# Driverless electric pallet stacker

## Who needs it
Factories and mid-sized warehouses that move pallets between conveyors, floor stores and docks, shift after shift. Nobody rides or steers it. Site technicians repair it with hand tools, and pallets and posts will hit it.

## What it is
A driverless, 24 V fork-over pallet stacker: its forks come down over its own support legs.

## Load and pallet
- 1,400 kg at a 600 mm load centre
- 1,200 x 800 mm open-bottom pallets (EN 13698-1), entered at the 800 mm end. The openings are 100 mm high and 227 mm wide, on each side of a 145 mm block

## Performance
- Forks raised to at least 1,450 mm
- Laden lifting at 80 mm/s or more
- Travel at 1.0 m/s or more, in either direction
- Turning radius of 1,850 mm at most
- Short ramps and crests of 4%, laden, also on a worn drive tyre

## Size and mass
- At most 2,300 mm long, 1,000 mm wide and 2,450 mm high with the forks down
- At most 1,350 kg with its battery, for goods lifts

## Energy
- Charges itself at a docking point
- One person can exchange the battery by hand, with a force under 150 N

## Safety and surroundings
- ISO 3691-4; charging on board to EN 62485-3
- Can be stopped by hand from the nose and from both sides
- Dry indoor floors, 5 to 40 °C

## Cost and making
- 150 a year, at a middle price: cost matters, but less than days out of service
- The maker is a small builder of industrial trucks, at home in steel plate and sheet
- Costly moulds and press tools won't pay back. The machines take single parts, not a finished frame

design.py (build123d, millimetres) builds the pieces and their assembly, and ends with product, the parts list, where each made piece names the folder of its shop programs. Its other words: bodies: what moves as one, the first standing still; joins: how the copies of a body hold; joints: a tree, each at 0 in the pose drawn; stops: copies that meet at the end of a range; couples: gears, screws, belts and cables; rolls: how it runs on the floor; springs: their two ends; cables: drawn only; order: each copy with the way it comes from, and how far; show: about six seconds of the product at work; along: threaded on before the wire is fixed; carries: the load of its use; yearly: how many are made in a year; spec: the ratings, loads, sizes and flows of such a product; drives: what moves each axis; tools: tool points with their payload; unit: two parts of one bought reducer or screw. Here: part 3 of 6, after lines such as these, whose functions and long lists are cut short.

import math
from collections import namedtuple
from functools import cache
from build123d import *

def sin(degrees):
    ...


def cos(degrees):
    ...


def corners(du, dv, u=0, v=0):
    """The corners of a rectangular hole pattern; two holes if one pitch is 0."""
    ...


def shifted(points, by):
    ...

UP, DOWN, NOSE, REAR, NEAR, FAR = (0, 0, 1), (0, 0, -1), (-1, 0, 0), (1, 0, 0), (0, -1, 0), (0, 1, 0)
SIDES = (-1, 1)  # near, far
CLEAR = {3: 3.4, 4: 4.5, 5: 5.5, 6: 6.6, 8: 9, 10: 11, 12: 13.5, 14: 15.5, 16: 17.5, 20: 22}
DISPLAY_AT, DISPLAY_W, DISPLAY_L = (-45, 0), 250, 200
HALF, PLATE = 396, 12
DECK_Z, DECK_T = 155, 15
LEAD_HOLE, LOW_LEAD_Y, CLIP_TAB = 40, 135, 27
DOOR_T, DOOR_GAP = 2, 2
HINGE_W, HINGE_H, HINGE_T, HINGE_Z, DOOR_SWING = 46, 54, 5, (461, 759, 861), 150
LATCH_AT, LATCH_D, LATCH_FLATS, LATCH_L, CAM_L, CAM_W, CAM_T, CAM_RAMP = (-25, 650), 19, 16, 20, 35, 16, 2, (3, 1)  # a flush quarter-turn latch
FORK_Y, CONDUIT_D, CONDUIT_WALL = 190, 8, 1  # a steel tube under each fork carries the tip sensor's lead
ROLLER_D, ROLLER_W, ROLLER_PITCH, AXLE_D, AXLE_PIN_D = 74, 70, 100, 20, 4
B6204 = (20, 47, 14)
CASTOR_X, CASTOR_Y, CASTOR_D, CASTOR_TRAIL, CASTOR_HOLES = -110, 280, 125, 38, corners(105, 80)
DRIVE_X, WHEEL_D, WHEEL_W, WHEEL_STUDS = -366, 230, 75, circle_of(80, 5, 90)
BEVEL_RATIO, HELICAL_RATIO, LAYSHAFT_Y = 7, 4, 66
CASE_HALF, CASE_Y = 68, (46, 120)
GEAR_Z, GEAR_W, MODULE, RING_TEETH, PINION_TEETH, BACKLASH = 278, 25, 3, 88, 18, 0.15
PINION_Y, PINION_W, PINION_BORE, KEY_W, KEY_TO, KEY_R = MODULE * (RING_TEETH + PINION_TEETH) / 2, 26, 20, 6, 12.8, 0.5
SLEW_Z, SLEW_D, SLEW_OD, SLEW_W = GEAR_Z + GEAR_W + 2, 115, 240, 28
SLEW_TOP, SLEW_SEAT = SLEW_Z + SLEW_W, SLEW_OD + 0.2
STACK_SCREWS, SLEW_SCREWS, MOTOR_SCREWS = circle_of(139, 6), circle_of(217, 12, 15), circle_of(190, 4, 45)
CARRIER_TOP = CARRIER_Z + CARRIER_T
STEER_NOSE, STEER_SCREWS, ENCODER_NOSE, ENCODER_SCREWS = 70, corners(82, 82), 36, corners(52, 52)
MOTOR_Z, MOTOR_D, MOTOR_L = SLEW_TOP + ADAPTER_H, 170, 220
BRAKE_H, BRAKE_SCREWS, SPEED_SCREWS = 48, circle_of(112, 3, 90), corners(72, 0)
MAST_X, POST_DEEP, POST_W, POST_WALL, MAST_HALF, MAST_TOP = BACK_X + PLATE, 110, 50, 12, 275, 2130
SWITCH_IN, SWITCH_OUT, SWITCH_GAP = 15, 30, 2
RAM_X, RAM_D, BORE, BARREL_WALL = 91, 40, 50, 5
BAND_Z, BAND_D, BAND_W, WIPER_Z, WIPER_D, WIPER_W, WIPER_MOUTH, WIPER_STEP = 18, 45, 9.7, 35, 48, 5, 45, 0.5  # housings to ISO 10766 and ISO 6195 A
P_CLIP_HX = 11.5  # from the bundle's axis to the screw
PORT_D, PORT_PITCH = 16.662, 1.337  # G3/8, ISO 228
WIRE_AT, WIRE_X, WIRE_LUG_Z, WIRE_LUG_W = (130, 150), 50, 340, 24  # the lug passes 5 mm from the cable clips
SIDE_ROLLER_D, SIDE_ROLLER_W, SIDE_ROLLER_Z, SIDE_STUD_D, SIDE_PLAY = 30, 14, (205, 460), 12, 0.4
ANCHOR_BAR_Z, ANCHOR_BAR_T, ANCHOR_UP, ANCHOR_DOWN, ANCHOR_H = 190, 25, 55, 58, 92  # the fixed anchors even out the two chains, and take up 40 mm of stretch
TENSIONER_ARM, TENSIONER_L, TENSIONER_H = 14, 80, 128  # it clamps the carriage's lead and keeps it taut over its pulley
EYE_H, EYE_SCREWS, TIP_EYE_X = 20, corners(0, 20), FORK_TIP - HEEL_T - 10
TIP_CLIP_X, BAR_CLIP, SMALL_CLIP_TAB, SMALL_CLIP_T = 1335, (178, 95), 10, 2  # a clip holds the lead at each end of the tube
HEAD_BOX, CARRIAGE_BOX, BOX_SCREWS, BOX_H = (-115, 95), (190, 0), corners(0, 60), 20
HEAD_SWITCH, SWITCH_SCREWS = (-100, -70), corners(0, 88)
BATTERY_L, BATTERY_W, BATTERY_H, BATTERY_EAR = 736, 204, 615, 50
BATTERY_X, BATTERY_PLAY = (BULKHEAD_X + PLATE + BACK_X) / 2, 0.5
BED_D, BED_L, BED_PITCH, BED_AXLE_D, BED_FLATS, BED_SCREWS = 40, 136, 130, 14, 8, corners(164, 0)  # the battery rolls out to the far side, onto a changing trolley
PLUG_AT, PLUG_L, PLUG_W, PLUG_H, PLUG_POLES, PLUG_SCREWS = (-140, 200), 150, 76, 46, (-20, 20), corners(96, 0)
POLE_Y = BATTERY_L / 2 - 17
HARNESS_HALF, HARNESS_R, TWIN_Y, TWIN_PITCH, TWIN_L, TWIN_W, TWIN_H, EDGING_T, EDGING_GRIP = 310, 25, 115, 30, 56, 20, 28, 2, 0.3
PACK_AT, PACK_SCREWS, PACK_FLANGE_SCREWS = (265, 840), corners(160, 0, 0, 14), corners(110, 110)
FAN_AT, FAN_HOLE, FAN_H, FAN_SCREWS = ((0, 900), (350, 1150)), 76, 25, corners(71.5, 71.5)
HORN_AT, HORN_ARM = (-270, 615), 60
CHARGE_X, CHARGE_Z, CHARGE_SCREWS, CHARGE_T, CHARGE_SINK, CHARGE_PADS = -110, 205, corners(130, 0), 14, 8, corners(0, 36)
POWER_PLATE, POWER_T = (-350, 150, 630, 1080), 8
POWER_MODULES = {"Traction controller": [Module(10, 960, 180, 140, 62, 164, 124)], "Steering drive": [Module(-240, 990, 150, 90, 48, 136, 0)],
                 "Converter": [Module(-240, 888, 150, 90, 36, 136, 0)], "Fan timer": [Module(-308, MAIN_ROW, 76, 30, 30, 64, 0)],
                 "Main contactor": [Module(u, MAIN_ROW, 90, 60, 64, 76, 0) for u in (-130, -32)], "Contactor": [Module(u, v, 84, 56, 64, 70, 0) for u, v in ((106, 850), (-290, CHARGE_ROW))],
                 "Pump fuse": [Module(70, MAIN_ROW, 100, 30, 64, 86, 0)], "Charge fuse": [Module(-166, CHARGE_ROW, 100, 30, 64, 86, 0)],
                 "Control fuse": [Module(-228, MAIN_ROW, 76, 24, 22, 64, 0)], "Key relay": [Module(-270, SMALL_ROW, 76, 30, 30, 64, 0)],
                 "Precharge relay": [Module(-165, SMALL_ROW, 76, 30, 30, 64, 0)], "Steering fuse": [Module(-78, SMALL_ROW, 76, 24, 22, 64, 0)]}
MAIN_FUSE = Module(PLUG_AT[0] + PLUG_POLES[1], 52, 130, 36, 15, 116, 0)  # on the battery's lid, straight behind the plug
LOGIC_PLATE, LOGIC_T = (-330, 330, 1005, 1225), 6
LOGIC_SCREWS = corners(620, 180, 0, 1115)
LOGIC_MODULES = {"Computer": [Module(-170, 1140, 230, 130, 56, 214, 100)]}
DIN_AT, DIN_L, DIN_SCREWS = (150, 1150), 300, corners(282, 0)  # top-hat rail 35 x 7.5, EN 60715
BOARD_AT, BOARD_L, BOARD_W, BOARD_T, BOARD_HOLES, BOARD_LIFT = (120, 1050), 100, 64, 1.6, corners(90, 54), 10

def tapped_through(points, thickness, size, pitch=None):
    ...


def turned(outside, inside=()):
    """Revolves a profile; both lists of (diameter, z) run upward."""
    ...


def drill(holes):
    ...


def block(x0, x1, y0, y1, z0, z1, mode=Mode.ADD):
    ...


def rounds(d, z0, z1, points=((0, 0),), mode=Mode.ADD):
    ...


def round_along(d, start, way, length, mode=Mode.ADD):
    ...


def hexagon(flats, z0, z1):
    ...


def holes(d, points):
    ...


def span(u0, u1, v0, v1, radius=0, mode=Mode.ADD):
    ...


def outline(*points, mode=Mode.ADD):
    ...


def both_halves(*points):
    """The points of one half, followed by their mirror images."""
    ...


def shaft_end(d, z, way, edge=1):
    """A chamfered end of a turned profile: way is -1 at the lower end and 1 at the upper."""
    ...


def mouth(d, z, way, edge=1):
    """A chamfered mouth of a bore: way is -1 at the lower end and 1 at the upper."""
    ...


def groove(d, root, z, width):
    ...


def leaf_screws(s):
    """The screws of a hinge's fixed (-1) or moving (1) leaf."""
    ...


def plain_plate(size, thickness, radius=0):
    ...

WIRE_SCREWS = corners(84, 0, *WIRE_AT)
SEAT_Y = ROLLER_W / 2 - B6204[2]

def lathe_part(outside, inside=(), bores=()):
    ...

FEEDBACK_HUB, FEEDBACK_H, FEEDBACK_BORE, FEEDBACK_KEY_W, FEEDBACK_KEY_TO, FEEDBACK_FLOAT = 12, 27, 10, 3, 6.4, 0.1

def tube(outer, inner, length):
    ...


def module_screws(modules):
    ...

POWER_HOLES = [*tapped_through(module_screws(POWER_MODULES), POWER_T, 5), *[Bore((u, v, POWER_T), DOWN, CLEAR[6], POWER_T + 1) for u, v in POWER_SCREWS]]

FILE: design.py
LOGIC_HOLES = [*tapped_through(module_screws(LOGIC_MODULES) + shifted(DIN_SCREWS, DIN_AT), LOGIC_T, 5), *tapped_through(LOGIC_SCREWS, LOGIC_T, 6), *tapped_through(shifted(BOARD_HOLES, BOARD_AT), LOGIC_T, 3)]


@cache
def make_power_plate():
    with BuildPart() as plate:
        add(plain_plate(POWER_PLATE, POWER_T, 8))
        drill(POWER_HOLES)
    return plate.part


@cache
def make_logic_plate():
    with BuildPart() as plate:
        add(plain_plate(LOGIC_PLATE, LOGIC_T, 8))
        rounds(FAN_HOLE + 10, 0, LOGIC_T, [(-y, z) for y, z in FAN_AT[1:]], Mode.SUBTRACT)
        drill(LOGIC_HOLES)
    return plate.part


@cache
def make_interface_board():
    """Switches beacon, spot lamp, flashers and horn for the I/O module."""
    with BuildPart() as board:
        with BuildSketch():
            Rectangle(BOARD_L, BOARD_W)
            holes(3.2, BOARD_HOLES)
        extrude(amount=BOARD_T)
    return board.part


# ======== Standard parts
@cache
def cap_screw(size, length):
    """ISO 4762."""
    head = {3: 5.5, 4: 7, 5: 8.5, 6: 10, 8: 13, 10: 16, 12: 18}[size]
    with BuildPart() as screw:
        turned([*shaft_end(size, -length, -1, 0.4), (size, 0), (head, 0), *shaft_end(head, size, 1, size / 10)])
        socket(0.8 * size, size, 0.55 * size)
    return screw.part


def socket(flats, top, depth):
    with BuildSketch(Plane.XY.offset(top)) as key:
        RegularPolygon(flats / 2, 6, major_radius=False)
    extrude(key.sketch, -depth, mode=Mode.SUBTRACT)


@cache
def button_screw(size, length):
    """ISO 7380."""
    head, high = {4: 7.6, 5: 9.5, 6: 10.5, 10: 17.5}[size], 0.55 * size
    with BuildPart() as screw:
        turned([*shaft_end(size, -length, -1, 0.4), (size, 0), (head, 0), (head, 0.15 * high), (0.9 * head, 0.4 * high), (0.68 * head, 0.78 * high), (0.42 * head, high)])
        socket(0.6 * size, high, 0.6 * high)
    return screw.part


@cache
def countersunk_screw(size, length):
    """ISO 10642."""
    with BuildPart() as screw:
        turned([*shaft_end(size, -length, -1, 0.4), (size, -0.62 * size), (2.24 * size, 0)])
        socket(0.6 * size, 0, 0.35 * size)
    return screw.part


FLATS = {4: 7, 8: 13, 10: 16, 12: 18, 14: 21, 16: 24, 20: 30}


@cache
def hex_bolt(size, length):
    """ISO 4017."""
    with BuildPart() as bolt:
        turned([*shaft_end(size, -length, -1, 0.6), (size, 0)])
        hexagon(FLATS[size], 0, {8: 5.3, 10: 6.4, 12: 7.5, 16: 10, 20: 12.5}[size])
    return bolt.part


NUT_H = {4: 3.2, 12: 10.8, 14: 12.8}


@cache
def nut(size, flats=None, height=None):
    """ISO 4032, or a thin panel nut."""
    with BuildPart() as piece:
        hexagon(flats or FLATS[size], 0, height or NUT_H[size])
        Hole(size / 2)
    return piece.part


@cache
def washer(bore, outer, thickness):
    return tube(outer, bore, thickness)


@cache
def circlip(seat, width, thickness):
    """DIN 471 on a groove of that diameter; with a negative width, DIN 472."""
    with BuildPart() as ring:
        with BuildSketch():
            Circle(seat / 2 + max(width, 0))
            Circle(seat / 2 + min(width, 0), mode=Mode.SUBTRACT)
            span(-seat / 12, seat / 12, -seat, 0, mode=Mode.SUBTRACT)
        extrude(amount=thickness)
    return ring.part


@cache
def bearing_ring(size, outer):
    """One ring of a sealed bearing; the row of balls is drawn as a ridge on the inner one."""
    bore, diameter, width = size
    race, ball = bore + 0.32 * (diameter - bore), 0.16 * (diameter - bore)
    track = lambda play: [(race + play, 0), (race + play, 0.3 * width), (race + ball + play, 0.5 * width), (race + play, 0.7 * width), (race + play, width)]
    return lathe_part([*shaft_end(diameter, 0, -1, 0.3), *shaft_end(diameter, width, 1, 0.3)], track(0.1)) if outer else lathe_part(track(0), [(bore, 0), (bore, width)])


SPRING_PIN_D = 5  # nominal diameter: that of the drilled hole
SPRING_PIN_L = 40  # length
SPRING_PIN_CHAMFER = 1  # length of the tapered ends
SPRING_PIN_SLOT = 0.6  # slot width, fitted


@cache
def spring_pin(d):
    """ISO 8752; its wall is a fifth of its diameter."""
    with BuildPart() as pin:
        with Locations((0, 0, -SPRING_PIN_L / 2)):
            Cylinder(d / 2, SPRING_PIN_L)
            chamfer(pin.edges().filter_by(GeomType.CIRCLE), SPRING_PIN_CHAMFER, d / 10)
            Cylinder(d / 2 - d / 5, SPRING_PIN_L, mode=Mode.SUBTRACT)
        with Locations((0, -d / 2, -SPRING_PIN_L / 2)):
            Box(SPRING_PIN_SLOT, d, SPRING_PIN_L, mode=Mode.SUBTRACT)
    return pin.part


@cache
def make_o_ring():
    with BuildPart() as ring:
        Torus(8, 1)
    return ring.part


@cache
def make_piston_seal():
    """A u-cup, open toward the oil; its lips are drawn free, into the barrel and the groove."""
    return lathe_part([(BORE - 2, 0), (BORE + 0.8, 1.3), (BORE - 0.4, 4), (BORE - 0.2, 7)], [(BORE - 2.4, 0), (BORE - 5, 3), (BORE - 7.6, 0), (BORE - 10.8, 1.3), (BORE - 10, 7)])


@cache
def make_axle_seal():
    bore, outer, _ = B32008
    return lathe_part([(outer + 0.4, 0), (outer + 0.4, 7)], [(bore + 2, 0), (bore - 2.8, 4.5), (bore + 1, 7)])


@cache
def make_wiper():
    """Its lip stands up within the gland's mouth."""
    return lathe_part([(WIPER_D, 0), (WIPER_D, WIPER_W), (WIPER_MOUTH - 0.5, WIPER_W), (RAM_D + 1.5, WIPER_W + 3)], [(RAM_D + 1.5, 0), (RAM_D + 1.5, WIPER_W), (RAM_D, WIPER_W + 3)])


@cache
def make_port_fitting():
    with BuildPart() as fitting:
        rounds(PORT_D, -12, 0)
        hexagon(22, 0, 12)
        rounds(19, 12, 40)
        Hole(4)
    return fitting.part


@cache
def make_chain_anchor():
    with BuildPart() as anchor:
        turned([*shaft_end(14, -ANCHOR_DOWN, -1), (14, ANCHOR_UP)])
        block(-9, 9, -10, 10, ANCHOR_UP, ANCHOR_H)
        block(-9, 9, -3, 3, ANCHOR_H - 23, ANCHOR_H, Mode.SUBTRACT)
        round_along(6, (0, -11, ANCHOR_H - 9), FAR, 22)
    return anchor.part


@cache
def make_lead_tensioner():
    with BuildPart() as barrel:
        turned([*shaft_end(8, -12, -1, 0.5), (8, 0), (16, 0), *shaft_end(16, TENSIONER_L, 1)])
        rounds(6.1, 10, TENSIONER_L, mode=Mode.SUBTRACT)
        rounds(12.1, 10, TENSIONER_L - 5, mode=Mode.SUBTRACT)
    return barrel.part


@cache
def make_tensioner_clamp():
    with BuildPart() as clamp:
        turned([(12, 40), (12, 44), (6, 44), (6, TENSIONER_H)])
        block(-6, 6, -6, TENSIONER_ARM + 6, TENSIONER_H - 18, TENSIONER_H)
        rounds(6, TENSIONER_H - 18, TENSIONER_H, [(0, TENSIONER_ARM)], Mode.SUBTRACT)
    return clamp.part


@cache
def standoff(size, flats, length, stud=0):
    with BuildPart() as post_:
        hexagon(flats, 0, length)
        rounds(size, length - min(18, length - 3), length, mode=Mode.SUBTRACT)
        rounds(size, -stud, 0) if stud else rounds(size, 0, 18, mode=Mode.SUBTRACT)
    return post_.part


# ======== Wheels and rollers
@cache
def make_load_roller():
    half, seat = ROLLER_W / 2, B6204[1] - 0.015  # N7
    return lathe_part([*shaft_end(ROLLER_D, -half, -1, 2), *shaft_end(ROLLER_D, half, 1, 2)], [*mouth(seat, -half, -1, 0.5), *groove(seat, 41, -SEAT_Y, 2 * SEAT_Y), *mouth(seat, half, 1, 0.5)])


CASTOR_AXLE = (CASTOR_TRAIL, 0, CASTOR_D / 2 - DECK_Z)


@cache
def make_castor_plate():
    with BuildPart() as plate:
        with BuildSketch():
            RectangleRounded(135, 110, 8)
            holes(CLEAR[8], CASTOR_HOLES)
        extrude(amount=-5)
        turned([(26, -24), (26, -21.1), (16, -21.1), (16, -15.9), (68, -15.9), (60, -5)])  # ball race and king pin
    return plate.part


@cache
def make_castor_fork():
    x, _, z = CASTOR_AXLE
    with BuildPart() as fork:
        with BuildSketch(Plane.XZ) as cheek:
            outline((-32, -16), (-32, -30), (x - 12, z - 14), (x + 16, z - 14), (x + 4, -16))
            fillet(cheek.vertices().group_by(Axis.Y)[0], 10)
        extrude(amount=28, both=True)
        block(-40, 70, -23, 23, -21, -DECK_Z, Mode.SUBTRACT)
        rounds(16.1, -22, -15, mode=Mode.SUBTRACT)
        round_along(15, (x, -31, z), FAR, 62)
    return fork.part


@cache
def make_castor_wheel():
    return lathe_part([(30, -22.9), (30, -12), (95, -12), (95, -20), *shaft_end(CASTOR_D, -20, -1, 3), *shaft_end(CASTOR_D, 20, 1, 3), (95, 20), (95, 12), (30, 12), (30, 22.9)], [(15.1, -22.9), (15.1, 22.9)])


@cache
def make_wheel_centre():
    half = WHEEL_W / 2
    with BuildPart() as centre:
        turned([(180, -half), (180, half)], [(164, -half), (150, 0), (45, 0), (45, 14), (150, 14), (164, half)])
        rounds(CLEAR[12], 0, 14, WHEEL_STUDS, Mode.SUBTRACT)
    return centre.part


@cache
def make_tyre():
    return lathe_part([*shaft_end(WHEEL_D, -WHEEL_W / 2, -1, 5), *shaft_end(WHEEL_D, WHEEL_W / 2, 1, 5)], [(180, -WHEEL_W / 2), (180, WHEEL_W / 2)])


@cache
def make_side_roller_stud():
    with BuildPart() as stud:
        turned([*shaft_end(SIDE_STUD_D, -25, -1), (SIDE_STUD_D, 0), (22, 0), (22, 2), (15, 2), (15, SIDE_ROLLER_W - 1), (22, SIDE_ROLLER_W - 1), (22, SIDE_ROLLER_W + 1)])
        socket(6, SIDE_ROLLER_W + 1, 5)
    return stud.part


@cache
def make_side_roller():
    w = SIDE_ROLLER_W
    return lathe_part([*shaft_end(SIDE_ROLLER_D, 0.5, -1, 0.6), *shaft_end(SIDE_ROLLER_D, w + 0.5, 1, 0.6)], [(22.4, 0.5), *groove(22.4, 15.06, 2.05, w - 3.1), (22.4, w + 0.5)])


# ======== Traction unit: the gearbox's heights are from the floor, about the steering axis; teeth are left undrawn
AXLE_Z, B32008, AXLE_BEARING_Y, AXLE_SEAL_Y, NECK_TOP = WHEEL_D / 2, (40, 68, 19), (33, 94), 26, SLEW_TOP + 12


@cache
def make_gearbox_case():
    with BuildPart() as case:
        block(-CASE_HALF, CASE_HALF, *CASE_Y, AXLE_Z, 240)
        round_along(2 * CASE_HALF, (0, CASE_Y[0], AXLE_Z), FAR, CASE_Y[1] - CASE_Y[0])
        round_along(90, (0, AXLE_SEAL_Y, AXLE_Z), FAR, 25)
        rounds(120, 234, 262, [(0, LAYSHAFT_Y)])
        rounds(164, 234, GEAR_Z)
        turned([(SLEW_D - 0.05, GEAR_Z), *shaft_end(SLEW_D - 0.05, NECK_TOP, 1)])
        round_along(20, (0, 82, 58), DOWN, 16)  # magnetic drain plug
        round_along(B32008[1], (0, AXLE_SEAL_Y, AXLE_Z), FAR, 88, Mode.SUBTRACT)
        round_along(124, (0, 52, AXLE_Z), FAR, 42, Mode.SUBTRACT)
        rounds(108, 239, 257, [(0, LAYSHAFT_Y)], Mode.SUBTRACT)
        rounds(22.1, 150, 260, [(0, LAYSHAFT_Y)], Mode.SUBTRACT)
        rounds(27, 150, 180.1, [(0, LAYSHAFT_Y)], Mode.SUBTRACT)
        rounds(28, 239, 280, mode=Mode.SUBTRACT)
        rounds(38.1, 279.9, NECK_TOP, mode=Mode.SUBTRACT)
        rounds(8, GEAR_Z - 16, GEAR_Z, STACK_SCREWS, Mode.SUBTRACT)
    return case.part


@cache
def make_wheel_axle():
    with BuildPart() as axle:
        turned([*shaft_end(44.95, -4, -1), (44.95, 14), (110, 14), (110, 24), (39.95, 24), (39.95, 52.1), (46, 52.1), (46, 80), (120, 80), (120, 92), (46, 92), (46, 93.9), (39.95, 93.9), (39.95, 113)])
        rounds(12, -15, 14, WHEEL_STUDS)
    return axle.part


@cache
def make_layshaft():
    return lathe_part([(20, 156), (26, 180), (22, 180), (22, 240), (104, 240), (104, 256), (22, 256), (22, 259.9)])


@cache
def make_input_shaft():
    with BuildPart() as shaft:
        turned([(26, 240), (26, 280), (38, 280), (38, NECK_TOP - 3)])
        rounds(19, 300, NECK_TOP, mode=Mode.SUBTRACT)
        block(0, 12.3, -KEY_W / 2, KEY_W / 2, 300, NECK_TOP, Mode.SUBTRACT)
    return shaft.part


B6205, MOTOR_BEARING_Z = (25, 52, 15), (4, MOTOR_L - 19)
MOTOR_TERMINALS = [(x, -103) for x in (-22, 0, 22)]


@cache
def make_motor_stator():
    with BuildPart() as stator:
        turned([*shaft_end(SLEW_D - 0.05, -4, -1), (SLEW_D - 0.05, 0), (210, 0), (210, 12), (MOTOR_D, 12), (MOTOR_D, 35), (MOTOR_D - 6, 35), (MOTOR_D - 6, MOTOR_L - 35), (MOTOR_D, MOTOR_L - 35), *shaft_end(MOTOR_D, MOTOR_L, 1, 4)],
               [(26, -4), (26, 4), (52, 4), (52, 19), (140, 19), (140, 50), (91, 50), (91, MOTOR_L - 50), (140, MOTOR_L - 50), (140, MOTOR_L - 19), (52, MOTOR_L - 19), (52, MOTOR_L - 4), (26, MOTOR_L - 4), (26, MOTOR_L)])
        block(-36, 36, -116, -76, MOTOR_L - 60, MOTOR_L - 20)  # terminal board
        rounds(8, MOTOR_L - 20, MOTOR_L - 4, MOTOR_TERMINALS)
        rounds(CLEAR[8], 0, 12, MOTOR_SCREWS, Mode.SUBTRACT)
        rounds(6, MOTOR_L - 14, MOTOR_L, BRAKE_SCREWS, Mode.SUBTRACT)
    return stator.part


@cache
def make_motor_rotor():
    with BuildPart() as rotor:
        turned([*shaft_end(19, -62, -1), (19, -4), (24.95, -4), (24.95, 19.1), (32, 19.1), (32, 50), (90, 50), (90, MOTOR_L - 50), (32, MOTOR_L - 50), (32, MOTOR_L - 19.1), (24.95, MOTOR_L - 19.1), (24.95, MOTOR_L),
                (20, MOTOR_L), (20, MOTOR_L + 30), (10, MOTOR_L + 30), *shaft_end(10, MOTOR_L + BRAKE_H + 25, 1, 0.5)])
        block(0, 12, -KEY_W / 2, KEY_W / 2, -58, -28)
        block(0, KEY_TO - 0.3, -KEY_W / 2, KEY_W / 2, MOTOR_L + 2, MOTOR_L + 20)
    return rotor.part


@cache
def make_brake_body():
    with BuildPart() as body:
        turned([(127, 9.2), (127, 16), (128, 16), *shaft_end(128, BRAKE_H, 1)], [(34.2, 9.2), (34.2, BRAKE_H)])
        rounds(10, 0, 10, BRAKE_SCREWS)
        rounds(10, BRAKE_H, BRAKE_H + 6, corners(104, 0))  # release screws, for towing
        rounds(6.4, 0, BRAKE_H, BRAKE_SCREWS, Mode.SUBTRACT)
        rounds(4, BRAKE_H - 10, BRAKE_H, SPEED_SCREWS, Mode.SUBTRACT)
    return body.part


@cache
def make_brake_disc():
    with BuildPart() as disc:
        turned([(100, 0.1), (100, 9.1), (34, 9.1), (34, 20)], [(20, 0.1), (20, 20)])
        block(0, KEY_TO, -KEY_W / 2, KEY_W / 2, 0, 20, Mode.SUBTRACT)
    return disc.part


@cache
def make_speed_encoder():
    with BuildPart() as body:
        with BuildSketch():
            SlotOverall(84, 16)
            holes(CLEAR[4], SPEED_SCREWS)
        extrude(amount=3)
        turned([(58, 0), *shaft_end(58, 34, 1, 2)])
        rounds(18.1, 0, 28, mode=Mode.SUBTRACT)
        rounds(44.2, 11.9, 14.1, mode=Mode.SUBTRACT)
    return body.part


@cache
def make_speed_encoder_disc():
    return lathe_part([(18, 1), *groove(18, 44, 12, 2), (18, 24)], [(10, 1), (10, 24)])


# ======== Steering unit: heights are from the carrier's top, those of the slewing rings from their own lower face
def slew_track(play):
    return [(178 + play, 0), (178 + play, 6), (194 + play, SLEW_W / 2), (178 + play, SLEW_W - 6), (178 + play, SLEW_W)]


@cache
def make_slewing_outer_ring():
    with BuildPart() as ring:
        turned([*shaft_end(SLEW_OD, 0, -1), *shaft_end(SLEW_OD, SLEW_W, 1)], slew_track(0.1))
        rounds(CLEAR[8], 0, SLEW_W, SLEW_SCREWS, Mode.SUBTRACT)
        rounds(14, 0, 9, SLEW_SCREWS, Mode.SUBTRACT)
    return ring.part


@cache
def make_slewing_inner_ring():
    with BuildPart() as ring:
        turned(slew_track(0), [*mouth(SLEW_D, 0, -1), *mouth(SLEW_D, SLEW_W, 1)])
        rounds(CLEAR[8], 0, SLEW_W, STACK_SCREWS, Mode.SUBTRACT)
    return ring.part


PINION_LOW = GEAR_Z - CARRIER_TOP
NOSE_LOW = PINION_LOW + PINION_W + 2


@cache
def make_steering_motor():
    with BuildPart() as motor:
        with BuildSketch():
            RectangleRounded(98, 98, 8)
            holes(CLEAR[8], STEER_SCREWS)
        extrude(amount=12)
        turned([*shaft_end(STEER_NOSE - 0.05, NOSE_LOW, -1), (STEER_NOSE - 0.05, 0), (90, 0), (90, 95)])
        with BuildSketch(Plane.XY.offset(95)):
            RectangleRounded(80, 80, 15)
        extrude(amount=115)
        rounds(70, 210, 235)  # its encoder
        rounds(22, 235, 250)  # plug
        rounds(26.1, NOSE_LOW, 20, mode=Mode.SUBTRACT)
        rounds(70.2, 19.9, 40.1, mode=Mode.SUBTRACT)
    return motor.part


@cache
def make_steering_shaft():
    with BuildPart() as shaft:
        turned([*shaft_end(PINION_BORE - 0.02, PINION_LOW + 0.5, -1, 0.5), (PINION_BORE - 0.02, PINION_LOW + PINION_W), (26, PINION_LOW + PINION_W), (26, 20), (70, 20), (70, 40)])
        block(0, KEY_TO - KEY_R, -KEY_W / 2, KEY_W / 2, PINION_LOW + 2, PINION_LOW + 24)
        rounds(8, PINION_LOW, PINION_LOW + 19, mode=Mode.SUBTRACT)
    return shaft.part


FEEDBACK_Z = GEAR_Z - 6
FEEDBACK_LOW = FEEDBACK_Z - CARRIER_TOP


@cache
def make_angle_encoder():
    with BuildPart() as body:
        with BuildSketch():
            RectangleRounded(64, 64, 5)
            holes(CLEAR[5], ENCODER_SCREWS)
        extrude(amount=6)
        turned([*shaft_end(ENCODER_NOSE - 0.05, NOSE_LOW, -1), (ENCODER_NOSE - 0.05, 0), (58, 0), *shaft_end(58, 52, 1, 2)])
        rounds(12, 52, 64)
        rounds(14.1, NOSE_LOW, 20, mode=Mode.SUBTRACT)
        rounds(40.2, 19.9, 23.1, mode=Mode.SUBTRACT)
    return body.part

@cache
def make_angle_encoder_shaft():
    """A key turns it. The washer seats on its end, so the pinion is caught under the shoulder and no preload runs through the plastic."""
    seat, shoulder = FEEDBACK_BORE - 0.02, FEEDBACK_LOW + FEEDBACK_H + FEEDBACK_FLOAT
    with BuildPart() as shaft:
        turned([*shaft_end(seat, FEEDBACK_LOW, -1, 0.5), (seat, shoulder), (14, shoulder), (14, 20), (40, 20), (40, 23)])
        block(0, FEEDBACK_KEY_TO - KEY_R, -FEEDBACK_KEY_W / 2, FEEDBACK_KEY_W / 2, FEEDBACK_LOW + 3, FEEDBACK_LOW + 25)
        rounds(4, FEEDBACK_LOW, FEEDBACK_LOW + 12, mode=Mode.SUBTRACT)
    return shaft.part


# ======== Power pack, battery and modules: each stands on its mounting face, z = 0
PACK_OUT, PACK_FLANGE_T, PACK_PORT, PUMP_TERMINALS = 80, 8, (-95, -55, 50), [(-78, v, 150) for v in (-16, 16)]


def pack_flange():
    with BuildSketch() as flange:
        RectangleRounded(128, 128, 9)
        holes(CLEAR[5], PACK_FLANGE_SCREWS)
    extrude(flange.sketch, PACK_FLANGE_T)


@cache
def make_pack_manifold():
    with BuildPart() as manifold:
        block(-92, 92, -2, 30, 0, 10)
        block(-65, 65, -30, 30, 0, PACK_OUT + 68)
        round_along(36, (0, 0, PACK_OUT + 68), UP, 42)  # coil of the lowering valve
        round_along(22, (-65, -15, PACK_PORT[2]), NOSE, 42)  # outlet elbow
        round_along(19, PACK_PORT, FAR, 40)
        rounds(CLEAR[10], 0, 10, PACK_SCREWS, Mode.SUBTRACT)
        for s in SIDES:
            for u, w in PACK_FLANGE_SCREWS:
                round_along(5, (u, s * 30, PACK_OUT + w), (0, -s, 0), 12, Mode.SUBTRACT)
    return manifold.part


@cache
def make_pack_motor():
    with BuildPart() as motor:
        pack_flange()
        turned([(110, 0), (110, 15), (127, 15), (127, 170), (131, 170), *shaft_end(131, 210, 1, 8)])
        for stud in PUMP_TERMINALS:
            round_along(10, stud, REAR, 20)
    return motor.part


@cache
def make_pack_tank():
    with BuildPart() as tank:
        pack_flange()
        turned([(120, 0), (120, 12), (140, 22), *shaft_end(140, 260, 1, 16)])
        round_along(30, (0, 68, 45), FAR, 22)  # filler
        add(lathe_part([(112, 0), (112, 14), (134, 24), (134, 243), (106, 257)]), mode=Mode.SUBTRACT)
    return tank.part


BATTERY_POLES = [(PLUG_AT[0] + u - BATTERY_X, POLE_Y) for u in PLUG_POLES]


@cache
def make_battery():
    with BuildPart() as battery:
        with BuildSketch() as plan:
            Rectangle(BATTERY_W, BATTERY_L)
            chamfer(plan.vertices(), 5)  # leads it into the bay
        extrude(amount=BATTERY_H)
        block(4 - BATTERY_W / 2, BATTERY_W / 2 - 4, 4 - BATTERY_L / 2, BATTERY_L / 2 - 4, BATTERY_H - 25, BATTERY_H, Mode.SUBTRACT)
        for y in (-BATTERY_L / 2, BATTERY_L / 2 - 4):  # an ear at each end, for a hand or a hoist's hook
            with BuildSketch(Plane.XZ.offset(-y - 4)):
                span(-75, 75, BATTERY_H - 25, BATTERY_H + BATTERY_EAR, 12)
                with Locations((0, BATTERY_H + 18)):
                    SlotOverall(100, 30, mode=Mode.SUBTRACT)
            extrude(amount=4)
        cells = [(k - 5.5) * 59 for k in range(12)]
        rounds(26, BATTERY_H - 25, BATTERY_H - 8, [(0, y) for y in cells])  # vent plugs
        for k, (a, b) in enumerate(zip(cells, cells[1:])):  # links from cell to cell
            block((-1) ** k * 62, (-1) ** k * 82, a - 10, b + 10, BATTERY_H - 25, BATTERY_H - 12)
        rounds(20, BATTERY_H - 25, BATTERY_H - 5, BATTERY_POLES)
    return battery.part


@cache
def make_bed_roller():
    return lathe_part([*shaft_end(BED_D, -BED_L / 2, -1, 2), *shaft_end(BED_D, BED_L / 2, 1, 2)], [(BED_AXLE_D + 0.1, -BED_L / 2), (BED_AXLE_D + 0.1, BED_L / 2)])


@cache
def make_bed_axle():
    """It lies along x, on the flats at its ends."""
    end = BED_SCREWS[1][0] + 9
    with BuildPart() as axle:
        round_along(BED_AXLE_D, (-end, 0, 0), REAR, 2 * end)
        for s, t in corners(2, 2):
            block(s * (BED_L / 2 + 2), s * end, -BED_AXLE_D, BED_AXLE_D, t * BED_FLATS / 2, t * BED_AXLE_D, Mode.SUBTRACT)
        rounds(CLEAR[6], -BED_FLATS, BED_FLATS, BED_SCREWS, Mode.SUBTRACT)
    return axle.part


FOOT_T = 5
MODULES = {**POWER_MODULES, **LOGIC_MODULES, "Main fuse": [MAIN_FUSE]}
STUDS = {"Traction controller": [(-56 + 28 * k, -45) for k in range(5)], "Steering drive": [(-40, -28), (-20, -28)], "Main fuse": corners(62, 0), **dict.fromkeys(("Main contactor", "Contactor"), corners(28, 0)),
         **dict.fromkeys(("Pump fuse", "Charge fuse"), corners(44, 0)), **dict.fromkeys(("Control fuse", "Key relay", "Steering fuse", "Precharge relay", "Fan timer"), corners(30, 0))}
PLUGS = {"Traction controller": [(0, 42)], "Steering drive": [(25, 15)], "Converter": [(-30, 28), (30, 28)], "Computer": [(-60, -48), (0, -48), (60, -48)]}


@cache
def make_module(name):
    """A cased unit with a screwed foot, power studs and keyed sockets."""
    m = MODULES[name][0]
    with BuildPart() as unit:
        with BuildSketch():
            RectangleRounded(m.length, m.width, 4)
            holes(CLEAR[5], corners(m.du, m.dv))
        extrude(amount=FOOT_T)
        with BuildSketch():
            RectangleRounded(m.du - 18, m.width, 4)
        extrude(amount=m.height)
        if name in ("Computer", "Converter"):  # cooling fins
            for k in range(-4, 5):
                block(k * m.du / 12 - 2, k * m.du / 12 + 2, -m.width * 0.2, m.width * 0.12, m.height, m.height + 8)
        if name in STUDS:
            rounds(10, m.height, m.height + 14, STUDS[name])
        for u, v in PLUGS.get(name, ()):
            block(u - 20, u + 20, v - 9, v + 9, m.height, m.height + 12)
            block(u - 17, u + 14, v - 6, v + 6, m.height + 3, m.height + 12, Mode.SUBTRACT)
    return unit.part


@cache
def make_battery_plug():
    """The screwed socket, and the plug in it with its handle toward the battery door."""
    with BuildPart() as plug_:
        with BuildSketch():
            RectangleRounded(PLUG_W + 36, 30, 4)
            holes(CLEAR[5], PLUG_SCREWS)
        extrude(amount=FOOT_T)
        block(-PLUG_W / 2, PLUG_W / 2, -PLUG_L / 2, PLUG_L / 2, 0, PLUG_H)
        with BuildSketch(Plane.XY.offset(PLUG_H)):
            span(-PLUG_W / 2, PLUG_W / 2, 20, PLUG_L / 2 + 50, 8)
            span(8 - PLUG_W / 2, PLUG_W / 2 - 8, PLUG_L / 2, PLUG_L / 2 + 38, 6, Mode.SUBTRACT)
        extrude(amount=8)
    return plug_.part


@cache
def make_din_rail():
    with BuildPart() as rail:
        with BuildSketch(Plane.YZ):
            outline(*both_halves((13.5, 0), (13.5, 6.5), (17.5, 6.5), (17.5, 7.5), (12.5, 7.5), (12.5, 1)))
        extrude(amount=DIN_L / 2, both=True)
        rounds(CLEAR[5], 0, 1, DIN_SCREWS, Mode.SUBTRACT)
    return rail.part


@cache
def make_din_module(width):
    with BuildPart() as unit:
        block(-width / 2, width / 2, -50, 50, 4, 80)
        block(-width / 2, width / 2, -30, 30, 80, 105)
        block(-width, width, -15.5, 15.5, 4, 7, Mode.SUBTRACT)  # its clip grips the rail's lips
        block(-width, width, -17.5, 17.5, 6.5, 7.5, Mode.SUBTRACT)
        for s in SIDES:  # plug-in terminals
            block(4 - width / 2, width / 2 - 4, s * 35, s * 47, 80, 92)
    return unit.part


@cache
def make_fan():
    with BuildPart() as fan:
        with BuildSketch():
            RectangleRounded(80, 80, 4)
            Circle(FAN_HOLE / 2, mode=Mode.SUBTRACT)
            Circle(16)
            with PolarLocations(27, 7):
                Rectangle(26, 5, rotation=20)
            holes(CLEAR[4], FAN_SCREWS)
        extrude(amount=FAN_H)
    return fan.part


GRILLE_T = 1.6


@cache
def make_fan_guard():
    with BuildPart() as guard:
        with BuildSketch():
            for radius in range(38, 7, -6):
                Circle(radius)
                Circle(radius - GRILLE_T, mode=Mode.SUBTRACT)
            for angle in (45, 135):
                Rectangle(2 * math.hypot(*FAN_SCREWS[0]), GRILLE_T, rotation=angle)
            with Locations(*FAN_SCREWS):
                Circle(4.2)
            holes(CLEAR[4], FAN_SCREWS)
        extrude(amount=GRILLE_T)
    return guard.part


@cache
def make_horn():
    with BuildPart() as horn:
        turned([(50, 0), (50, 16), (90, 22), (90, 30), (70, 36)])
        block(-10, 10, 0, HORN_ARM + 10, 0, 4)
        rounds(CLEAR[6], 0, 4, [(0, HORN_ARM)], Mode.SUBTRACT)
    return horn.part


def socket_box(screws):
    pitch = 2 * screws[1][1]
    with BuildPart() as box:
        with BuildSketch():
            RectangleRounded(30, pitch + 12, 4)
            holes(CLEAR[4], screws)
        extrude(amount=3)
        block(-15, 15, 6 - pitch / 2, pitch / 2 - 6, 0, BOX_H)
    return box.part


@cache
def make_junction_box():
    return socket_box(BOX_SCREWS)


@cache
def make_head_switch():
    return socket_box(SWITCH_SCREWS)


@cache
def make_charge_block():
    with BuildPart() as base:
        block(-78, 78, -32, 32, 0, CHARGE_T)
        rounds(CLEAR[6], 0, CHARGE_T, CHARGE_SCREWS, Mode.SUBTRACT)
        rounds(11, CHARGE_T - CHARGE_SINK, CHARGE_T, CHARGE_SCREWS, Mode.SUBTRACT)
    return base.part


@cache
def make_charge_pad():
    """A track along the way of travel, with a ramp at each end; one pole lies above the other."""
    with BuildPart() as pad:
        with BuildSketch(Plane.XZ):
            outline(*both_halves((55, 0), (55, 0.5), (45, 4)))
        extrude(amount=9, both=True)
    return pad.part


@cache
def make_wire_encoder():
    with BuildPart() as unit:
        block(-50, 50, -12, 12, 0, FOOT_T)
        block(-34, 34, -34, 34, 0, 60)
        round_along(14, (0, 34, WIRE_X - MAST_X), FAR, 16)  # the wire's nozzle
        rounds(CLEAR[5], 0, FOOT_T, shifted(WIRE_SCREWS, (-WIRE_AT[0], -WIRE_AT[1])), Mode.SUBTRACT)
    return unit.part


# ======== Sensors, lamps and controls: a panel unit seats on z = 0, and its threaded stem points to -z
def panel_unit(stem, depth, head, bore=0):
    return lathe_part([(stem, -depth), (stem, 0), *head], [(bore, -depth), (bore, head[-1][1])] if bore else ())


EMERGENCY_STOP_D = 22  # threaded body in the hole
EMERGENCY_STOP_COLLAR = 29.5  # collar diameter
EMERGENCY_STOP_COLLAR_H = 11  # collar height
EMERGENCY_STOP_HEAD = 40  # mushroom head diameter
EMERGENCY_STOP_HEAD_H = 19  # head height
EMERGENCY_STOP_RISE = 39  # head's top above the panel, without a key
EMERGENCY_STOP_TRAVEL = 5  # travel to the latch
EMERGENCY_STOP_KEY_D = 0  # lock barrel in the head, 0 for twist release
EMERGENCY_STOP_PANEL = 2  # panel thickness that it is drawn for
EMERGENCY_STOP_MAX_PANEL = 5  # thickest panel
EMERGENCY_STOP_NUT = 29  # fixing ring diameter
EMERGENCY_STOP_NUT_H = 6  # fixing ring height
EMERGENCY_STOP_DEEP = 47  # depth behind the panel's front, without solder tabs
EMERGENCY_STOP_BLOCK_W = 10  # width of one contact block
EMERGENCY_STOP_BLOCK_L = 38  # length of the contact blocks
EMERGENCY_STOP_BLOCKS = 2  # contact blocks side by side
EMERGENCY_STOP_SCREW = 5.5  # head of a terminal screw, turned from behind (0: solder tabs)
EMERGENCY_STOP_TERM_W = 0  # solder tab's width (0: screw terminals)
EMERGENCY_STOP_TERM_T = 0  # solder tab's thickness
EMERGENCY_STOP_TERM_L = 0  # solder tab's length


@cache
def make_emergency_stop_body():
    with BuildPart() as body:
        Cylinder(EMERGENCY_STOP_COLLAR / 2, EMERGENCY_STOP_COLLAR_H, align=(Align.CENTER, Align.CENTER, Align.MIN))
        fillet(body.edges().group_by(Axis.Z)[-1], 1.2)
        Cylinder(EMERGENCY_STOP_D / 2, EMERGENCY_STOP_MAX_PANEL + EMERGENCY_STOP_NUT_H + 2, rotation=(180, 0, 0), align=(Align.CENTER, Align.CENTER, Align.MIN))
        with Locations((0, 0, EMERGENCY_STOP_COLLAR_H)):
            Cylinder(0.41 * EMERGENCY_STOP_D + 0.15, 2 * EMERGENCY_STOP_TRAVEL + 2, mode=Mode.SUBTRACT)  # the head's stem slides here
    return body.part


@cache
def make_emergency_stop_head():
    with BuildPart() as head:
        with Locations((0, 0, EMERGENCY_STOP_RISE - EMERGENCY_STOP_HEAD_H / 2)):
            Cylinder(EMERGENCY_STOP_HEAD / 2, EMERGENCY_STOP_HEAD_H)
        fillet(head.edges().group_by(Axis.Z)[-1], 0.5 * EMERGENCY_STOP_HEAD_H)
        fillet(head.edges().group_by(Axis.Z)[0], 1.5)
        with Locations((0, 0, EMERGENCY_STOP_COLLAR_H - 0.8)):
            Cylinder(0.41 * EMERGENCY_STOP_D, EMERGENCY_STOP_RISE - EMERGENCY_STOP_COLLAR_H - 2, align=(Align.CENTER, Align.CENTER, Align.MIN))
        if EMERGENCY_STOP_KEY_D:
            with Locations((0, 0, EMERGENCY_STOP_RISE - 1)):
                Cylinder(EMERGENCY_STOP_KEY_D / 2, 5, align=(Align.CENTER, Align.CENTER, Align.MIN))
            with Locations((0, 0, EMERGENCY_STOP_RISE + 4)):
                Box(2, 0.55 * EMERGENCY_STOP_KEY_D, 6, mode=Mode.SUBTRACT)  # keyway
        else:
            with BuildSketch(Plane.XY.offset(EMERGENCY_STOP_RISE)):  # arrows that show the way to turn
                for a in (0, 120, 240):
                    SlotArc(CenterArc((0, 0), 0.19 * EMERGENCY_STOP_HEAD, a, 60), 0.035 * EMERGENCY_STOP_HEAD)
                    with Locations(Location((0.19 * EMERGENCY_STOP_HEAD * math.cos(math.radians(a)), 0.19 * EMERGENCY_STOP_HEAD * math.sin(math.radians(a)), 0), (0, 0, a + 30))):
                        RegularPolygon(0.07 * EMERGENCY_STOP_HEAD, 3)
            extrude(amount=-0.7, mode=Mode.SUBTRACT)
    return head.part


@cache
def make_emergency_stop_nut():
    with BuildPart() as nut:
        with Locations((0, 0, -EMERGENCY_STOP_PANEL - EMERGENCY_STOP_NUT_H / 2)):
            Cylinder(EMERGENCY_STOP_NUT / 2, EMERGENCY_STOP_NUT_H)
            with PolarLocations(EMERGENCY_STOP_NUT / 2, 12):
                Cylinder(0.05 * EMERGENCY_STOP_NUT, EMERGENCY_STOP_NUT_H, mode=Mode.SUBTRACT)
            Cylinder(EMERGENCY_STOP_D / 2, EMERGENCY_STOP_NUT_H, mode=Mode.SUBTRACT)
    return nut.part


@cache
def make_emergency_stop_contacts():
    top = -EMERGENCY_STOP_MAX_PANEL - EMERGENCY_STOP_NUT_H - 2
    with BuildPart() as contacts:
        with Locations((0, 0, top - 3)):
            Box(EMERGENCY_STOP_COLLAR, EMERGENCY_STOP_COLLAR, 6)  # coupling on the body's end
        fillet(contacts.edges().filter_by(Axis.Z), 2)
        with Locations((0, 0, (top - 6 - EMERGENCY_STOP_DEEP) / 2)):
            with GridLocations(EMERGENCY_STOP_BLOCK_W, 0, EMERGENCY_STOP_BLOCKS, 1):
                Box(EMERGENCY_STOP_BLOCK_W - 0.3, EMERGENCY_STOP_BLOCK_L, EMERGENCY_STOP_DEEP + top - 6)
        if EMERGENCY_STOP_SCREW:
            with GridLocations(EMERGENCY_STOP_BLOCK_W, EMERGENCY_STOP_BLOCK_L, EMERGENCY_STOP_BLOCKS, 2):
                with Locations((0, 0, 8 - EMERGENCY_STOP_DEEP)):
                    Box(4.5, 12, 4.5, mode=Mode.SUBTRACT)  # the wire goes in at the block's end
            with GridLocations(EMERGENCY_STOP_BLOCK_W, EMERGENCY_STOP_BLOCK_L - 10, EMERGENCY_STOP_BLOCKS, 2):
                with Locations((0, 0, -EMERGENCY_STOP_DEEP)):
                    Cylinder(EMERGENCY_STOP_SCREW / 2 + 0.5, 6, mode=Mode.SUBTRACT)
                with Locations((0, 0, 2.2 - EMERGENCY_STOP_DEEP)):
                    Cylinder(EMERGENCY_STOP_SCREW / 2, 2.4)  # terminal screw, sunk
                with Locations((0, 0, 1 - EMERGENCY_STOP_DEEP)):
                    Box(EMERGENCY_STOP_SCREW, 1, 1.6, mode=Mode.SUBTRACT)
        else:
            with Locations((0, 0, -EMERGENCY_STOP_DEEP - EMERGENCY_STOP_TERM_L / 2)):
                with GridLocations(EMERGENCY_STOP_BLOCK_W, EMERGENCY_STOP_BLOCK_L - 1.6 * EMERGENCY_STOP_TERM_W, EMERGENCY_STOP_BLOCKS, 2):
                    Box(EMERGENCY_STOP_TERM_W, EMERGENCY_STOP_TERM_T, EMERGENCY_STOP_TERM_L)
    return contacts.part


@cache
def make_push_button():
    return panel_unit(22, 36, [(29, 0), *shaft_end(29, 10, 1), (22, 10), *shaft_end(22, 13, 1)])


@cache
def make_key_switch():
    with BuildPart() as switch:
        add(make_push_button())
        block(-2, 2, -11, 11, 13, 34)
    return switch.part


@cache
def make_small_button():
    return panel_unit(12, 22, [(18, 0), *shaft_end(18, 4, 1), (11, 4), (11, 6)])


@cache
def make_status_lamp():
    with BuildPart() as lamp:
        add(panel_unit(22, 30, [(44, 0), (44, 28)]))
        fillet(lamp.edges().group_by(Axis.Z)[-1], 16)
    return lamp.part


@cache
def make_remote_aerial():
    return panel_unit(12, 14, [(26, 0), *shaft_end(26, 38, 1, 3)])


@cache
def make_beacon():
    with BuildPart() as beacon:
        add(panel_unit(12, 12, [(62, 0), (62, 14), (76, 14), (76, 50)]))
        fillet(beacon.edges().group_by(Axis.Z)[-1], 14)
    return beacon.part


@cache
def make_spot_lamp():
    with BuildPart() as lamp:
        with BuildSketch(Plane.XZ):  # its lens looks at the floor ahead
            outline((-32, 0), (45, 0), (-8, 42), (-32, 12))
        extrude(amount=26, both=True)
        rounds(12, -12, 0)
    return lamp.part


@cache
def make_pilot_lamp():
    return panel_unit(12, 16, [(20, 0), (20, 4), (12, 9)])


@cache
def make_flasher():
    with BuildPart() as lamp:
        with BuildSketch():
            RectangleRounded(72, 92, 6)
        extrude(amount=16)
        fillet(lamp.edges().group_by(Axis.Z)[-1], 4)
        rounds(12, -12, 0)
    return lamp.part


@cache
def make_camera():
    return panel_unit(12, 10, [(28, 0), *shaft_end(28, 5, 1), (18, 5), (12, 7)])


@cache
def make_radio():
    with BuildPart() as radio:
        with BuildSketch():
            RectangleRounded(70, 42, 8)
        extrude(amount=18)
        rounds(12, -12, 0)
    return radio.part


@cache
def make_radio_aerial():
    with BuildPart() as aerial:
        rounds(14, 18, 32, [(-8, 12)])
        round_along(10, (14, 26, 26), (-cos(32), -sin(32), 0), 78)
    return aerial.part


@cache
def make_cable_gland():
    with BuildPart() as gland:
        add(panel_unit(16, 8, [(19, 0), (19, 6), (21, 6), (21, 20), (15, 25)], 8))
        hexagon(20, 0, 4)
        Hole(4)
    return gland.part


@cache
def grommet(wall):
    rim, bore = LEAD_HOLE + 4, LEAD_HOLE - 6
    return lathe_part([*shaft_end(rim, -3, -1), *groove(rim, LEAD_HOLE, 0, wall), *shaft_end(rim, wall + 3, 1)], [*mouth(bore, -3, -1), *mouth(bore, wall + 3, 1)])


@cache
def edging(length):
    """A U that grips the bulkhead's edge, which lies on z = 0."""
    with BuildPart() as strip:
        with BuildSketch(Plane.XZ) as section:
            span(-PLATE / 2 - EDGING_T, PLATE / 2 + EDGING_T, -10, EDGING_T)
            fillet(section.vertices().group_by(Axis.Y)[-1], EDGING_T)
            span(EDGING_GRIP - PLATE / 2, PLATE / 2 - EDGING_GRIP, -10, 0, mode=Mode.SUBTRACT)
        extrude(amount=length / 2, both=True)
    return strip.part


@cache
def make_twin_clamp():
    """Its two halves and cover plate are drawn as one"""
    with BuildPart() as clamp:
        with BuildSketch(Plane.YZ):
            span(-TWIN_L / 2, TWIN_L / 2, 0, TWIN_H, 2)
            holes(16, corners(TWIN_PITCH, 0, 0, TWIN_H / 2))
        extrude(amount=TWIN_W / 2, both=True)
        rounds(CLEAR[6], 0, TWIN_H, mode=Mode.SUBTRACT)
    return clamp.part


@cache
def make_cable_clip():
    with BuildPart() as clip:
        with BuildSketch(Plane.XZ):
            span(-20, 20, 0, 17, 5)
            span(-10, CLIP_TAB + 6, 0, 2)
            span(-18.5, 18.5, 2, 15.5, 3.5, Mode.SUBTRACT)
        extrude(amount=6, both=True)
        rounds(CLEAR[4], 0, 2, [(CLIP_TAB, 0)], Mode.SUBTRACT)
    return clip.part


@cache
def make_small_clip():
    """It holds a 4 mm lead as high as the middle of the forks' conduit."""
    with BuildPart() as clip:
        with BuildSketch(Plane.XZ):
            span(0, SMALL_CLIP_TAB + 5, 0, SMALL_CLIP_T)
            with Locations((0, CONDUIT_D / 2)):
                Circle(CONDUIT_D / 2)
                Circle(2, mode=Mode.SUBTRACT)
        extrude(amount=5, both=True)
        rounds(CLEAR[4], 0, SMALL_CLIP_T, [(SMALL_CLIP_TAB, 0)], Mode.SUBTRACT)
    return clip.part


P_CLIP_D = 6  # diameter of the cable, pipe or hose that it holds
P_CLIP_W = 12  # width of the steel band
P_CLIP_T = 0.8  # thickness of the band
P_CLIP_LINER = 1.5  # thickness of the rubber under the band
P_CLIP_BEND = 1.5  # inner radius of the upper leg's bend
P_CLIP_HOLE = 5.3  # screw hole
P_CLIP_END = 17.5  # from the bundle's axis to the legs' end
P_CLIP_RUN = 4.0  # straight rubber on the lower leg
P_CLIP_ARC = 275  # how far the rubber goes round the loop
P_CLIP_WIDE = 14.4  # width over the rubber


def make_p_clip_band():
    r, b = P_CLIP_D / 2 + P_CLIP_LINER + P_CLIP_T / 2, P_CLIP_BEND + P_CLIP_T / 2  # to the middle of the band: the loop, the upper leg's bend
    zl, zu = r + P_CLIP_T / 2, 1.5 * P_CLIP_T + 0.2
    fall = math.asin((zl - zu - b) / (r + b))
    xb = (r + b) * math.cos(fall)
    deg = math.degrees(fall)
    with BuildPart() as band:
        with BuildLine(Plane.XZ) as path:
            Line((P_CLIP_END, P_CLIP_T / 2), (0, P_CLIP_T / 2))
            CenterArc((0, zl), r, -90, -270 - deg)
            CenterArc((xb, zu + b), b, 180 - deg, 90 + deg)
            Line((xb, zu), (P_CLIP_END, zu))
        with BuildSketch(Plane(origin=(P_CLIP_END, 0, P_CLIP_T / 2), x_dir=(0, 1, 0), z_dir=(-1, 0, 0))):
            Rectangle(P_CLIP_W, P_CLIP_T)
        sweep(path=path.line)
        with Locations((P_CLIP_HX, 0)):
            Cylinder(P_CLIP_HOLE / 2, 10, mode=Mode.SUBTRACT)
        fillet(band.edges().filter_by(Axis.Z).group_by(Axis.X)[-1], 0.4 * P_CLIP_W)  # the legs' rounded ends
    return band.part


def make_p_clip_liner():
    r = P_CLIP_D / 2 + P_CLIP_LINER  # the band's inside
    zl = r + P_CLIP_T
    with BuildPart() as liner:
        with BuildSketch(Plane.YZ) as channel:  # a channel that grips the band's edges
            with Locations((0, (P_CLIP_T + P_CLIP_LINER - 0.8) / 2)):
                Rectangle(P_CLIP_WIDE, P_CLIP_T + P_CLIP_LINER + 0.8)
            with Locations((0, P_CLIP_T / 2)):
                Rectangle(P_CLIP_W + 0.1, P_CLIP_T + 0.1, mode=Mode.SUBTRACT)
            with Locations((0, -0.5)):
                Rectangle(P_CLIP_W - 4, 1.2, mode=Mode.SUBTRACT)
        extrude(amount=P_CLIP_RUN)
        revolve(channel.sketch, axis=Axis((0, 0, zl), (0, 1, 0)), revolution_arc=P_CLIP_ARC)
        split(bisect_by=Plane.XY)  # the screw presses the lips flat on the face below
    return liner.part


SHOULDER_SCREW_D = 8  # shoulder diameter, h8
SHOULDER_SCREW_L = 10  # shoulder length, +0.25 / 0
SHOULDER_SCREW_M = 6  # thread, major diameter
SHOULDER_SCREW_PITCH = 1  # thread pitch
SHOULDER_SCREW_B = 11  # thread length below the shoulder, neck included
SHOULDER_SCREW_NECK = 4.58  # neck diameter between thread and shoulder
SHOULDER_SCREW_NECKW = 2.6  # neck length, without thread
SHOULDER_SCREW_RELIEF = 2  # grinding relief under the head, where the shoulder doesn't guide
SHOULDER_SCREW_HEAD = 13  # head diameter
SHOULDER_SCREW_K = 5.5  # head height
SHOULDER_SCREW_HEX = 4  # hexagon socket, across flats
SHOULDER_SCREW_SOCKET = 3.3  # socket depth


def make_shoulder_screw_screw():
    down = (Align.CENTER, Align.CENTER, Align.MAX)
    with BuildPart() as screw:
        with Locations((0, 0, SHOULDER_SCREW_L + SHOULDER_SCREW_K)):
            Cylinder(SHOULDER_SCREW_HEAD / 2, SHOULDER_SCREW_K, align=down)
        chamfer(screw.edges().group_by(Axis.Z)[-1], 0.04 * SHOULDER_SCREW_HEAD)
        with BuildSketch(Plane.XY.offset(SHOULDER_SCREW_L + SHOULDER_SCREW_K)):
            RegularPolygon(SHOULDER_SCREW_HEX / 2, 6, major_radius=False)
        extrude(amount=-SHOULDER_SCREW_SOCKET, mode=Mode.SUBTRACT)
        with Locations((0, 0, SHOULDER_SCREW_L)):
            Cylinder(0.47 * SHOULDER_SCREW_D, SHOULDER_SCREW_RELIEF, align=down)
        with Locations((0, 0, SHOULDER_SCREW_L - SHOULDER_SCREW_RELIEF)):
            Cylinder(SHOULDER_SCREW_D / 2, SHOULDER_SCREW_L - SHOULDER_SCREW_RELIEF, align=down)  # the ground shoulder
        chamfer(screw.edges().group_by(Axis.Z)[0], 0.03 * SHOULDER_SCREW_D)
        Cylinder(SHOULDER_SCREW_NECK / 2, SHOULDER_SCREW_NECKW, align=down)
        with Locations((0, 0, -SHOULDER_SCREW_NECKW)):
            Cylinder(SHOULDER_SCREW_M / 2, SHOULDER_SCREW_B - SHOULDER_SCREW_NECKW, align=down)  # the thread, at its major diameter
        chamfer(screw.edges().group_by(Axis.Z)[0], 0.6 * SHOULDER_SCREW_PITCH)
    return screw.part


@cache
def hinge_leaf(s):
    """The fixed leaf (-1) has the pin, and a lug on which the door's leaf (1) stops."""
    end, knuckle, third = HINGE_H / 2, 2 * HINGE_T - 1, HINGE_H / 6
    with BuildPart() as leaf:
        with BuildSketch():
            RectangleRounded(HINGE_W, HINGE_H, 4)
            span(*sorted((s * DOOR_GAP / 4, -s * HINGE_W)), -end, end, mode=Mode.SUBTRACT)
            holes(5, leaf_screws(s))
        extrude(amount=HINGE_T)
        if s < 0:
            with BuildSketch(Plane.XZ):
                outline((0, HINGE_T), (knuckle * cos(DOOR_SWING), HINGE_T + knuckle * sin(DOOR_SWING)), (-knuckle, HINGE_T))
            extrude(amount=end, both=True)
        round_along(knuckle, (0, -end, HINGE_T), FAR, HINGE_H)
        for y, length in [(-third - 0.1, 2 * third + 0.2)] if s < 0 else [(-end, end - third), (third, end - third)]:
            round_along(knuckle + 0.4, (0, y, HINGE_T), FAR, length, Mode.SUBTRACT)
        round_along(4 if s < 0 else 4.1, (0, -end, HINGE_T), FAR, HINGE_H, Mode.ADD if s < 0 else Mode.SUBTRACT)
    return leaf.part


@cache
def make_door_latch():
    with BuildPart() as barrel:
        add(panel_unit(LATCH_D, LATCH_L, [(23, 0), *shaft_end(23, 2.5, 1)], 13.1))
        for s in SIDES:
            block(-LATCH_D, LATCH_D, s * LATCH_FLATS / 2, s * LATCH_D, -LATCH_L, 0, Mode.SUBTRACT)
    return barrel.part


CAM_SQUARE, CAM_ROOT = 8, -LATCH_L - 0.1


@cache
def make_latch_insert():
    with BuildPart() as insert:
        rounds(13, CAM_ROOT, 2.5)
        block(-7, 7, -1, 1, 0, 2.5, Mode.SUBTRACT)  # a coin or the truck's key turns it
        block(-CAM_SQUARE / 2, CAM_SQUARE / 2, -CAM_SQUARE / 2, CAM_SQUARE / 2, CAM_ROOT - CAM_T + 0.2, CAM_ROOT)
        rounds(5, CAM_ROOT - CAM_T, CAM_ROOT + 10, mode=Mode.SUBTRACT)
    return insert.part


@cache
def make_latch_cam():
    with BuildPart() as cam:
        with BuildSketch(Plane.XY.offset(CAM_ROOT - CAM_T)):
            span(-CAM_W / 2, CAM_L, -CAM_W / 2, CAM_W / 2, 3)
            Rectangle(CAM_SQUARE + 0.1, CAM_SQUARE + 0.1, mode=Mode.SUBTRACT)
        extrude(amount=CAM_T)
        with BuildSketch(Plane.YZ):  # a ramp on each edge draws the door in
            outline(*both_halves((CAM_W / 2, CAM_ROOT - CAM_T), (CAM_W / 2, CAM_ROOT - CAM_RAMP[1]), (CAM_W / 2 - CAM_RAMP[0], CAM_ROOT)))
        extrude(amount=CAM_L, both=True, mode=Mode.INTERSECT)
    return cam.part


@cache
def make_proximity_switch():
    return lathe_part([*shaft_end(12, -SWITCH_IN, -1, 0.5), (12, SWITCH_OUT - 5), (9, SWITCH_OUT - 5), (9, SWITCH_OUT)])


@cache
def make_photo_eye():
    with BuildPart() as eye:
        block(-7.5, 7.5, -16, 16, 0, EYE_H)
        round_along(10, (7.5, 0, EYE_H / 2), NOSE, 1, Mode.SUBTRACT)
        rounds(CLEAR[4], 0, EYE_H, EYE_SCREWS, Mode.SUBTRACT)
    return eye.part


@cache
def make_desk_display():
    with BuildPart() as display:
        with BuildSketch():
            RectangleRounded(DISPLAY_W, DISPLAY_L, 4)
        extrude(amount=2)
        block(17 - DISPLAY_W / 2, DISPLAY_W / 2 - 17, 22 - DISPLAY_L / 2, DISPLAY_L / 2 - 22, -22, 0)
    return display.part
